**Kick-off: crescent moon ring**

Our gift-shop customers want a light ring to sell between costume jewellery and gold. It is a crescent moon with a human face in profile, worn on top of the finger and set with small natural diamonds. We plan 2,000 a year, all in US size 6 to begin with.

Targets:

- **Fit:** bore 16.5 mm, within 0.1 mm, with nothing standing into it.
- **Comfort:** no more than 1.25 mm of band, in width or thickness, where it lies between the fingers. The moon rises no more than 2.5 mm above the top of the bore.
- **Look:** the moon is 10 to 13 mm long along the finger, so that the face reads but the finger still bends. It is gold-coloured right through, so that wear never uncovers another colour.
- **Mass:** under 2 g.
- **Diamonds:** no more than 0.08 carat in all. Each must stay put under a 5 N push from behind.
- **Knocks and snags:** no lasting bend from a 10 N press on the middle of the moon, or from a 10 N pull by cloth on any free point, outward or along the finger. No sharp points.
- **Skin:** worn daily, with sweat and hand washing. It must meet the EU limits on nickel release, lead and cadmium.
- **Cost:** under 70 euros ex works, with stones and labour.

We have the usual means of a jewellery house: stamping, wire drawing, soldering, casting, small milling machines, laser marking, plating, polishing and a stone-setting bench. Our regular suppliers cover stones, alloys, chain, findings, enamel and packaging.

Please come back with a layout, the metal, the stone sizes and a verdict on each target.

# The design

**What the finger and the cloth ask**

The press on the moon is the easy load, because the finger lies behind it. The snag is the hard one. A crescent has two free horns, and a 10 N pull on a horn must pass through a band of 1.25 mm at most. The stones add a third case, 5 N from behind on something about a millimetre across.

**Gold colour without gold**

The cost target settles the metal. In 10 carat gold this ring weighs 1.7 g, of which 1.7 × 0.417 = 0.71 g is fine gold. At an assumed 80 euros a gram that is 57 euros, leaving 13 for sixteen diamonds, casting and setting. Plated silver is cheaper, but plate wears through on a ring and shows white. I choose phosphor bronze, polished and unplated. It is gold-coloured all through, needs neither nickel nor lead, and is ductile enough to be pushed over stones. Its price is tarnish.

The ring has about 150 mm³ of metal: at 8.8 g/cm³, 1.3 g. The specification carries 1.7 g, the figure for 10 carat gold, so the mass limit also holds if we later offer the ring in that gold. The moon therefore needs no hollowing from behind.

**One closed hoop behind the moon**

A band of drawn wire soldered to a separate moon would make other finger sizes easy. It also puts two butt joints, each at most 1.25 mm square, where a snag bends the ring. With one size to make, I join band and moon in one piece and run the band on behind the moon, so the bore is a full circle.

The band is 1.1 by 1.1 mm, which leaves 0.15 mm under the limit. Its outside corners are rounded by 0.4 mm and its bore edges by 0.2 mm. Near the moon it swells smoothly to 1.4 mm wide and 1.25 mm thick.

**A flat moon on a round finger**

The moon could be curved to follow the finger. The stone axes would then fan out over more than 30 degrees, each hole would need its own drilling angle, and the face would be foreshortened from above. I keep the back flat, 0.1 mm above the top of the bore, with all stone axes parallel. The cost is that the horn tips stand about 4.6 mm above the finger, measured straight down, where cloth can get under them.

The outer curve has a radius of 5.8 mm, so the moon is 11.6 mm long. At 10 mm, with the same eye stone, the metal between the eye and the ledge for the stone row would shrink from 0.42 to about 0.28 mm, too little to burnish with confidence. A moon of 13 mm would carry the horns further out. The centre of the outer curve sits 3.1 mm to one side, which puts the cheek over the band.

**A face made from one edge**

The inner edge of the crescent is the profile: brow, nose, lips and chin. The cheek rises to 1.95 mm above the back and rolls over at the profile with a shoulder of about 0.5 mm. Tightening or easing that shoulder from place to place forms the mouth and creases, without undercuts. The horns fall to 1.1 mm high at the tips, and are rounded over their last 0.7 mm.

**Fifteen stones on the outer curve**

Diamonds of 1.0 mm weigh 0.0008 g each, and the eye 0.0014 g. Together that is 0.0134 g, or 0.067 carat. A row of 1.1 mm stones would bring the total to about 0.087 carat and break the limit. The row has a radius of 5.2 mm and a step of 12.5 degrees, which leaves 0.13 mm between girdles, the widest edges of the stones.

A channel setting needs a wall outside the row. That would push the stones inward, toward the eye, where there is no metal to spare. I use beads instead: small pegs on the ledge, pressed down over the stones. There are 32, each 0.44 mm across, in pairs between stones and at both ends. Every stone lies under four, which reach 0.08 mm over its girdle on the inner side and 0.05 mm on the outer. Most beads hold two stones, so losing one weakens two settings.

The ledge is 1.4 mm above the moon's back. Bead tops reach 1.77 mm, below the top of the cheek. The ledge's wall stands 0.25 mm behind the inner beads, so that the beading tool fits.

**An eye level with the cheek**

The eye is 1.2 mm, a little larger than the rest. Standing on the cheek in claws, it would bring the ring to about 2.8 mm above the bore. Sunk flush, it adds nothing. A lip burnished 0.06 mm over its girdle holds it all round, with about 0.4 mm of metal behind the lip.

**Seats and the holes behind them**

Each stone rests in a 90 degree cone above a pilot hole, 0.5 mm for the row and 0.75 mm for the eye. The hole frees the stone's tip. Fourteen holes go right through, which lets water in to clean behind those stones. The two over the band are blind, because drilling on would notch the band where it joins the moon.

**Casting at two thousand a year**

Milled from the solid, the ring would need a block of about 18.7 × 11.6 × 19.7 mm, or 4,270 mm³, and 96% would become chips. Lost wax casting suits the volume, since wax patterns come from a cheap rubber mould. It asks for pegs that stand upright so that they draw, blunt horns that fill, and rounded edges. Seats and pegs are cast close to size, with the pegs left tall enough to supply the beads. The bore is cast a little small, for a mandrel to stretch. The diamonds are bought cut and sorted by size.

**From casting to finished ring**

1. Cut off the sprue and grind its scar flush.
2. True the bore on a size 6 mandrel.
3. Drill the fourteen through holes and the two blind ones from the front, then polish.
4. Touch the seats with a bur, drop in the 15 row stones from the front and close the beads.
5. Press in the eye and burnish its lip.
6. Polish lightly, clean, probe the fourteen stones with open holes, and gauge the bore and band.

**Verdict on each target**

- **Bore, 16.5 ± 0.1 mm:** met as drawn, 16.5 mm, and nothing stands into it, since the moon's back lies 0.1 mm above. I expect no better than 0.25 mm from the casting itself. That the mandrel brings it within 0.1 mm isn't shown yet: trial castings must be trued and gauged first.
- **Band between the fingers, 1.25 mm:** met as drawn, 1.1 by 1.1 mm. The 0.15 mm to spare is less than the casting's 0.25 mm, so the band must be gauged.
- **Rise, 2.5 mm:** met, 2.05 mm.
- **Length, 10 to 13 mm:** met, 11.6 mm.
- **Gold colour throughout:** met, though bare bronze tarnishes and needs wiping.
- **Mass, 2 g:** met, 1.3 g.
- **Diamonds, 0.08 carat:** met as drawn, 0.067 carat. Stones that are cut deeper weigh more, so each parcel must be weighed.
- **5 N push from behind:** to be tested. The two stones over blind holes cannot be probed from behind at all, so before release their settings must be proved on sample rings with those two holes drilled through.
- **10 N press:** met by calculation. Taking the upper half as a fixed arch without help from the finger, 0.151 × 10 N × 8.8 mm = 13.3 N·mm. Over a section modulus of 0.18 mm³ that is 74 MPa, against a yield of about 170 MPa.
- **10 N snag outward:** missed. I estimate 172 MPa in the band, which is right at the yield and leaves no margin. The change of metal under the next target is needed here too.
- **10 N snag along the finger:** missed. With the lower half held, 10 N × 8.9 mm = 89 N·mm falls on two sides of 0.187 mm³ each, or 238 MPa if they share it equally. The horn is off centre, so the nearer side takes more; I estimate 350 MPa. A band at the full 1.25 mm would still see about 240 MPa. A hard snag leaves the ring bent, and a jeweller must true it. Before release, the bronze must give way to a gold-coloured casting alloy that yields well above 350 MPa, such as a high-tensile brass of about 450 MPa, ordered free of nickel and lead. It is harder to push over stones and can crack in sweat where it stays stressed, so trial settings must first show that the beads and the eye's lip still close, and that the set ring comes through a soak in artificial sweat without cracks. The model does not have the stronger alloy yet: it is still drawn for phosphor bronze.
- **No sharp points:** met. The horns are blunt, rounded over their last 0.7 mm, and the beads are domed to a radius of 0.22 mm.
- **Nickel, lead and cadmium:** to be tested on the bought alloy.
- **Daily wear, sweat and hand washing:** not shown. Bare copper alloys can stain the skin green, so the chosen alloy needs a wearing trial before release.
- **70 euros:** not costed. Prices for the stones and the casting, and the bench time for setting and polishing, must be added up before release.

design.py (build123d, millimetres) builds the pieces and their assembly, and ends with product, the parts list, where each made piece names the folder of its shop programs. Its other words: bodies: what moves as one, the first standing still; joins: how the copies of a body hold; order: each copy with the way it comes from, and how far; set: formed after fitting; yearly: how many are made in a year; spec: the ratings, loads, sizes and flows of such a product.

FILE: design.py
"""Crescent moon ring: one casting and sixteen round diamonds."""
from functools import cache
from math import cos, exp, pi, radians, sin, sqrt, tan, tanh

from build123d import *


# Band: its axis is Y, and the moon lies on top of it
BORE = 16.5  # US ring size 6
BAND_WIDTH = 1.1
BAND_THICK = 1.1
BAND_ROUND = 0.4
BORE_ROUND = 0.2
FLARE = 0.15  # the band swells by this, outward and to each side, where it runs into the moon
FLARE_FROM, FLARE_TO = 22, 14  # degrees from the top

# Moon: places are measured from the centre of its outer curve, heights from its back
MOON_SHIFT = 3.1  # centres the cheek on the band
MOON_LIFT = 0.1  # the back is flat and the band runs on behind it
MOON = Pos(MOON_SHIFT, 0, BORE / 2 + MOON_LIFT)
MOON_R = 5.8
HORN_ANGLE = 38
UPPER_HORN = [(3.95, 3.15), (3.1, 3.75), (2.2, 4.25), (1.3, 4.4)]
BROW = [(0.4, 4.25), (-0.4, 3.85), (-1.0, 3.25), (-1.2, 2.55)]
NOSE = [(-1.0, 1.8), (-0.55, 1.05), (-0.1, 0.4), (-0.3, -0.15)]
CHIN = [(-0.6, -0.7), (-0.7, -1.4), (-0.75, -2.3), (-0.45, -3.15), (0.3, -3.75)]
LOWER_HORN = [(1.3, -4.15), (2.2, -4.15), (3.1, -3.75), (3.95, -3.15)]
PROFILE = UPPER_HORN + BROW + NOSE + CHIN + LOWER_HORN
CHEEK_HIGH = 1.95
TIP_HIGH = 1.1
TAPER = 5.5  # length over which each horn falls to its tip
TIP_ROUND = 0.7
DOME = 0.03  # rise of the cheek for each mm of its width
SHOULDER = 0.5
BACK_ROUND = 0.25
BACK_STOCK = 0.05  # taken off the loft to leave the back flat
RIBS = 150

# Relief of the face, where the profile's shoulder is tighter or rolls over further: place, added radius, half width
RELIEF = [
    ((-1.2, 2.55), -0.3, 1.1),  # brow, flat round the eye
    ((-0.4, 0.85), 0.2, 0.6),  # nose, falling to the band
    ((-0.3, -0.15), 0.3, 0.2),  # crease under the nose
    ((-0.65, -0.9), -0.15, 0.7),  # lips
    ((-0.6, -0.8), 0.4, 0.2),  # mouth
    ((-0.7, -1.45), 0.45, 0.2),  # crease under the lower lip
    ((-0.75, -2.1), 0.25, 0.25),  # chin
]

STONE = 1.0
STONES = 15
ROW_R = 5.2
ROW_START = 99.5
ROW_STEP = 12.5
LEDGE_HIGH = 1.4
LEDGE_R = 4.4  # the wall's foot leaves the beading tool 0.25 behind the inner beads
LEDGE_SLOPE = 12
LEDGE_PAST = 11.5  # degrees from the end stones to the steps at the horns
LEDGE_ROUND = 0.15  # its outer edge
STEP_HIGH, STEP_RUN = 0.6, 6  # the rounded steps: mm up, degrees along
BEAD = 0.44
BEAD_ROWS = (4.87, 5.52)  # radius of the inner and outer row
BEAD_RISE = 0.15  # ledge to the middle of a bead
BEAD_ROOT = 0.3

# Eye, set flush
EYE = 1.2
EYE_AT = Vector(-2.25, 2.45, 1.65)
LIP = 0.06  # reach of the burnished lip over the girdle

# Seats
PILOTS = {STONE: 0.5, EYE: 0.75}  # drill for each size of stone
BLIND_DEEP = 0.8  # the two pilots over the band
DRILL_POINT = 118

# Brilliant cut: shares of the diameter, slopes of the facets
GIRDLE, TABLE = 0.04, 0.55
STAR, BEZEL, UPPER_HALF, PAVILION, LOWER_HALF = 21, 35, 41, 41, 42.5

TILT, ROLL = 15.5, 5
BORE_HIGH = 3.06


def polar(radius, angle, z=0):
    return Vector(radius * cos(radians(angle)), radius * sin(radians(angle)), z)


ROW = [polar(ROW_R, ROW_START + i * ROW_STEP, LEDGE_HIGH) for i in range(STONES)]
SEATS = [(at, STONE) for at in ROW] + [(EYE_AT, EYE)]


def rib(outer, inner, high, size):
    """The moon's section from its outer curve to its profile: flat back, round shoulders, domed top."""
    across = inner - outer
    half = across.length / 2
    wall = high - DOME * across.length
    shoulder = SHOULDER * tanh(0.95 * half / SHOULDER)  # the narrow horns become fully round
    relief = sum(more * exp(-((inner - at).length / wide) ** 2) for at, more, wide in RELIEF)
    with BuildSketch() as section:
        with BuildLine():
            Polyline((-half, wall), (-half, -BACK_STOCK), (half, -BACK_STOCK), (half, wall))
            ThreePointArc((half, wall), (0, high), (-half, wall))
        make_face()
        fillet(section.vertices().sort_by_distance((-half, wall))[0], shoulder)
        fillet(section.vertices().sort_by_distance((half, wall))[0], shoulder + relief)
        fillet(section.vertices().group_by(Axis.Y)[0], BACK_ROUND)
        scale(by=size, about=(0, BACK_ROUND, 0))
    return Plane((outer + inner) / 2, x_dir=across, z_dir=(across.Y, -across.X, 0)) * section.face()


def ledge():
    """Room for the stone row: a sloping wall toward the cheek, a rounded outer edge, and a rounded step at each horn."""
    start, span = ROW_START - LEDGE_PAST, (STONES - 1) * ROW_STEP + 2 * LEDGE_PAST
    edge = MOON_R + 0.02  # the round runs out in the outer wall
    with BuildSketch() as section:
        with Locations((0, LEDGE_HIGH)):
            Polygon((LEDGE_R, 0), (edge, 0), (edge, -1), (edge + 1, -1), (edge + 1, 1), (LEDGE_R - tan(radians(LEDGE_SLOPE)), 1), align=None)
        fillet(section.vertices().sort_by_distance((edge, LEDGE_HIGH))[0], LEDGE_ROUND)
    face = Plane.XZ * section.face()
    with BuildPart() as room:
        revolve(face.rotate(Axis.Z, start), Axis.Z, span)
        for end, way in ((start, -1), (start + span, 1)):
            loft([Pos(0, 0, STEP_HIGH * t * (2 - t)) * face.rotate(Axis.Z, end + way * STEP_RUN * t * (1 + t) / 2) for t in (0, 0.25, 0.5, 0.75, 1)])
    return room.part


def moon():
    """The crescent, lofted from horn to horn, with the ledge for the stones."""
    with BuildLine():
        outer = CenterArc((0, 0), MOON_R, HORN_ANGLE, 360 - 2 * HORN_ANGLE)
        inner = Spline(PROFILE)
    ribs = []
    for i in range(1, RIBS):  # the ribs crowd and shrink at the tips to round them
        t = (1 - cos(pi * i / RIBS)) / 2
        from_tip = min(t, 1 - t) * outer.length
        high = CHEEK_HIGH - (CHEEK_HIGH - TIP_HIGH) * max(0, 1 - from_tip / TAPER) ** 2.5
        size = sqrt(1 - max(0, 0.95 - from_tip / TIP_ROUND) ** 2)
        ribs.append(rib(outer @ t, inner @ t, high, size))
    room = ledge()
    with BuildPart() as crescent:
        loft(ribs)
        split(bisect_by=Plane.XY)
        add(room, mode=Mode.SUBTRACT)
    return MOON * crescent.part


def band_section(angle):
    """The band's section, so many degrees from the top."""
    t = min(1, (FLARE_FROM - abs(angle)) / (FLARE_FROM - FLARE_TO))
    swell = FLARE * t * t * (3 - 2 * t)
    with BuildSketch() as section:
        with Locations((0, BORE / 2)):
            Rectangle(BAND_WIDTH + 2 * swell, BAND_THICK + swell, align=(Align.CENTER, Align.MIN))
        fillet(section.vertices().group_by(Axis.Y)[-1], BAND_ROUND + swell)
        fillet(section.vertices().group_by(Axis.Y)[0], BORE_ROUND)
    return (Plane.YZ * section.face()).rotate(Axis.Y, angle)


@cache
def body():
    """Band and moon, before the beads and seats."""
    head, sections = moon(), [band_section(angle) for angle in range(-FLARE_FROM, FLARE_FROM + 1)]
    with BuildPart() as ring:
        revolve(sections[-1], Axis.Y, 360 - 2 * FLARE_FROM)
        loft(sections)
        add(head)
    return ring.part


def beads(rise):
    """Round-topped posts, rooted in the ledge: a pair in each gap of the row and at both ends."""
    with BuildPart() as posts:
        for radius in BEAD_ROWS:
            with Locations((0, 0, LEDGE_HIGH + rise)):
                with PolarLocations(radius, STONES + 1, ROW_START - ROW_STEP / 2, STONES * ROW_STEP, endpoint=True):
                    Cylinder(BEAD / 2, rise + BEAD_ROOT, align=(Align.CENTER, Align.CENTER, Align.MAX))
                    Sphere(BEAD / 2, arc_size1=0, align=(Align.CENTER, Align.CENTER, Align.MIN))
    return MOON * posts.part


def pilot_depth(at):
    """From the girdle: through the moon, or blind where the band lies behind."""
    return BLIND_DEEP if abs(at.Y) < BAND_WIDTH else at.Z + 0.5


def seat(at, size, closed=True):
    """Room for a stone: pilot hole, 90 degree bearing, and the metal over the crown or still open."""
    r, girdle, crown = size / 2, GIRDLE * size, tan(radians(BEZEL))
    pilot, depth = PILOTS[size] / 2, pilot_depth(at)
    if not closed:
        above = [(r, 1), (0, 1)]
    elif size == EYE:
        above = [(r, girdle), (r - LIP, girdle + LIP * crown), (r, 0.4), (0, 0.4)]
    else:
        above = [(r, girdle), (0, girdle + r * crown)]
    with BuildPart() as room:
        with BuildSketch(Plane.XZ):
            Polygon((0, -depth - pilot / tan(radians(DRILL_POINT / 2))), (pilot, -depth), (pilot, pilot - r), (r, 0), *above, align=None)
        revolve(axis=Axis.Z)
    return MOON * Pos(at) * room.part


def make_ring():
    casting, posts, seats = body(), beads(BEAD_RISE), [seat(at, size) for at, size in SEATS]
    with BuildPart() as ring:
        add(casting)
        add(posts)
        add(seats, mode=Mode.SUBTRACT)
    return ring.part


def make_diamond(size):
    """A round brilliant, table up, with the underside of its girdle at z = 0."""
    r, girdle = size / 2, GIRDLE * size
    table = girdle + r * (1 - TABLE) * tan(radians(BEZEL))
    facets = [  # count, first angle, radius and height of a point on it, slope
        (8, 22.5, r * TABLE * cos(pi / 8), table, STAR),
        (8, 0, r, girdle, BEZEL),
        (16, 11.25, r * cos(pi / 16), girdle, UPPER_HALF),
        (16, 11.25, r * cos(pi / 16), 0, 180 - LOWER_HALF),
        (8, 0, r, 0, 180 - PAVILION),
    ]
    with BuildPart() as stone:
        with Locations((0, 0, table)):
            Cylinder(r, size, align=(Align.CENTER, Align.CENTER, Align.MAX))
        for count, first, radius, z, slope in facets:
            for angle in (first + 360 * i / count for i in range(count)):
                normal = polar(sin(radians(slope)), angle, cos(radians(slope)))
                split(bisect_by=Plane(polar(radius, angle, z), z_dir=normal), keep=Keep.BOTTOM)
    return stone.part


POSE = Pos(0, 0, BORE_HIGH) * Rot(90 - TILT, 0, 0) * Rot(0, 0, ROLL)

if __name__ == "__main__":
    ring, rim_stone, eye_stone = make_ring(), make_diamond(STONE), make_diamond(EYE)
    assembly = Compound(children=[
        POSE * ring,  # Ring-1
        *[POSE * MOON * Pos(at) * rim_stone for at in ROW],  # Rim diamond
        POSE * MOON * Pos(EYE_AT) * eye_stone,  # Eye diamond-1
    ])

FRONT = list(Plane(POSE).z_dir)
BACKWARD = [-v for v in FRONT]
CHEEK = list((POSE * MOON * Pos(-MOON_SHIFT, 0, CHEEK_HIGH)).position)
HORN_TIP = list((POSE * MOON * Pos(*UPPER_HORN[0], TIP_HIGH / 2)).position)
RIM_STONES = [f"Rim diamond-{i + 1}" for i in range(STONES)]

product = {
    "name": "Crescent moon ring",
    "yearly": 2000,
    "pieces": {
        "Ring": {"folder": "ring", "material": "phosphor bronze", "finish": "gold", "set": True},
        "Rim diamond": {"bought": f"round brilliant diamond {STONE} mm", "material": "diamond", "finish": "white", "grams": 0.0008},
        "Eye diamond": {"bought": f"round brilliant diamond {EYE} mm", "material": "diamond", "finish": "white", "grams": 0.0014},
    },
    "bodies": {"ring": ["Ring-1"]},
    "joins": [
        *[["Ring-1", stone, "stake"] for stone in RIM_STONES],  # bead setting: pegs cupped down over the crowns
        ["Ring-1", "Eye diamond-1", "crimp"],  # flush setting: a lip burnished down all round
    ],
    "order": [
        {"put": ["Ring-1"]},
        *[{"put": [stone], "from": FRONT, "travel": 3} for stone in RIM_STONES + ["Eye diamond-1"]],
    ],
    "spec": {
        "grams": 1.7,  # in 10 carat gold; in the bronze it weighs 1.3
        "loads": [
            {"on": "Ring-1", "newtons": 10, "way": BACKWARD, "at": CHEEK},  # a press on the moon
            {"on": "Ring-1", "newtons": 10, "way": FRONT, "at": HORN_TIP},  # a horn caught in cloth
            {"on": "Eye diamond-1", "newtons": 5, "way": FRONT},  # the setter's probe, from behind
            {"on": "Rim diamond-4", "newtons": 5, "way": FRONT},
        ],
    },
}
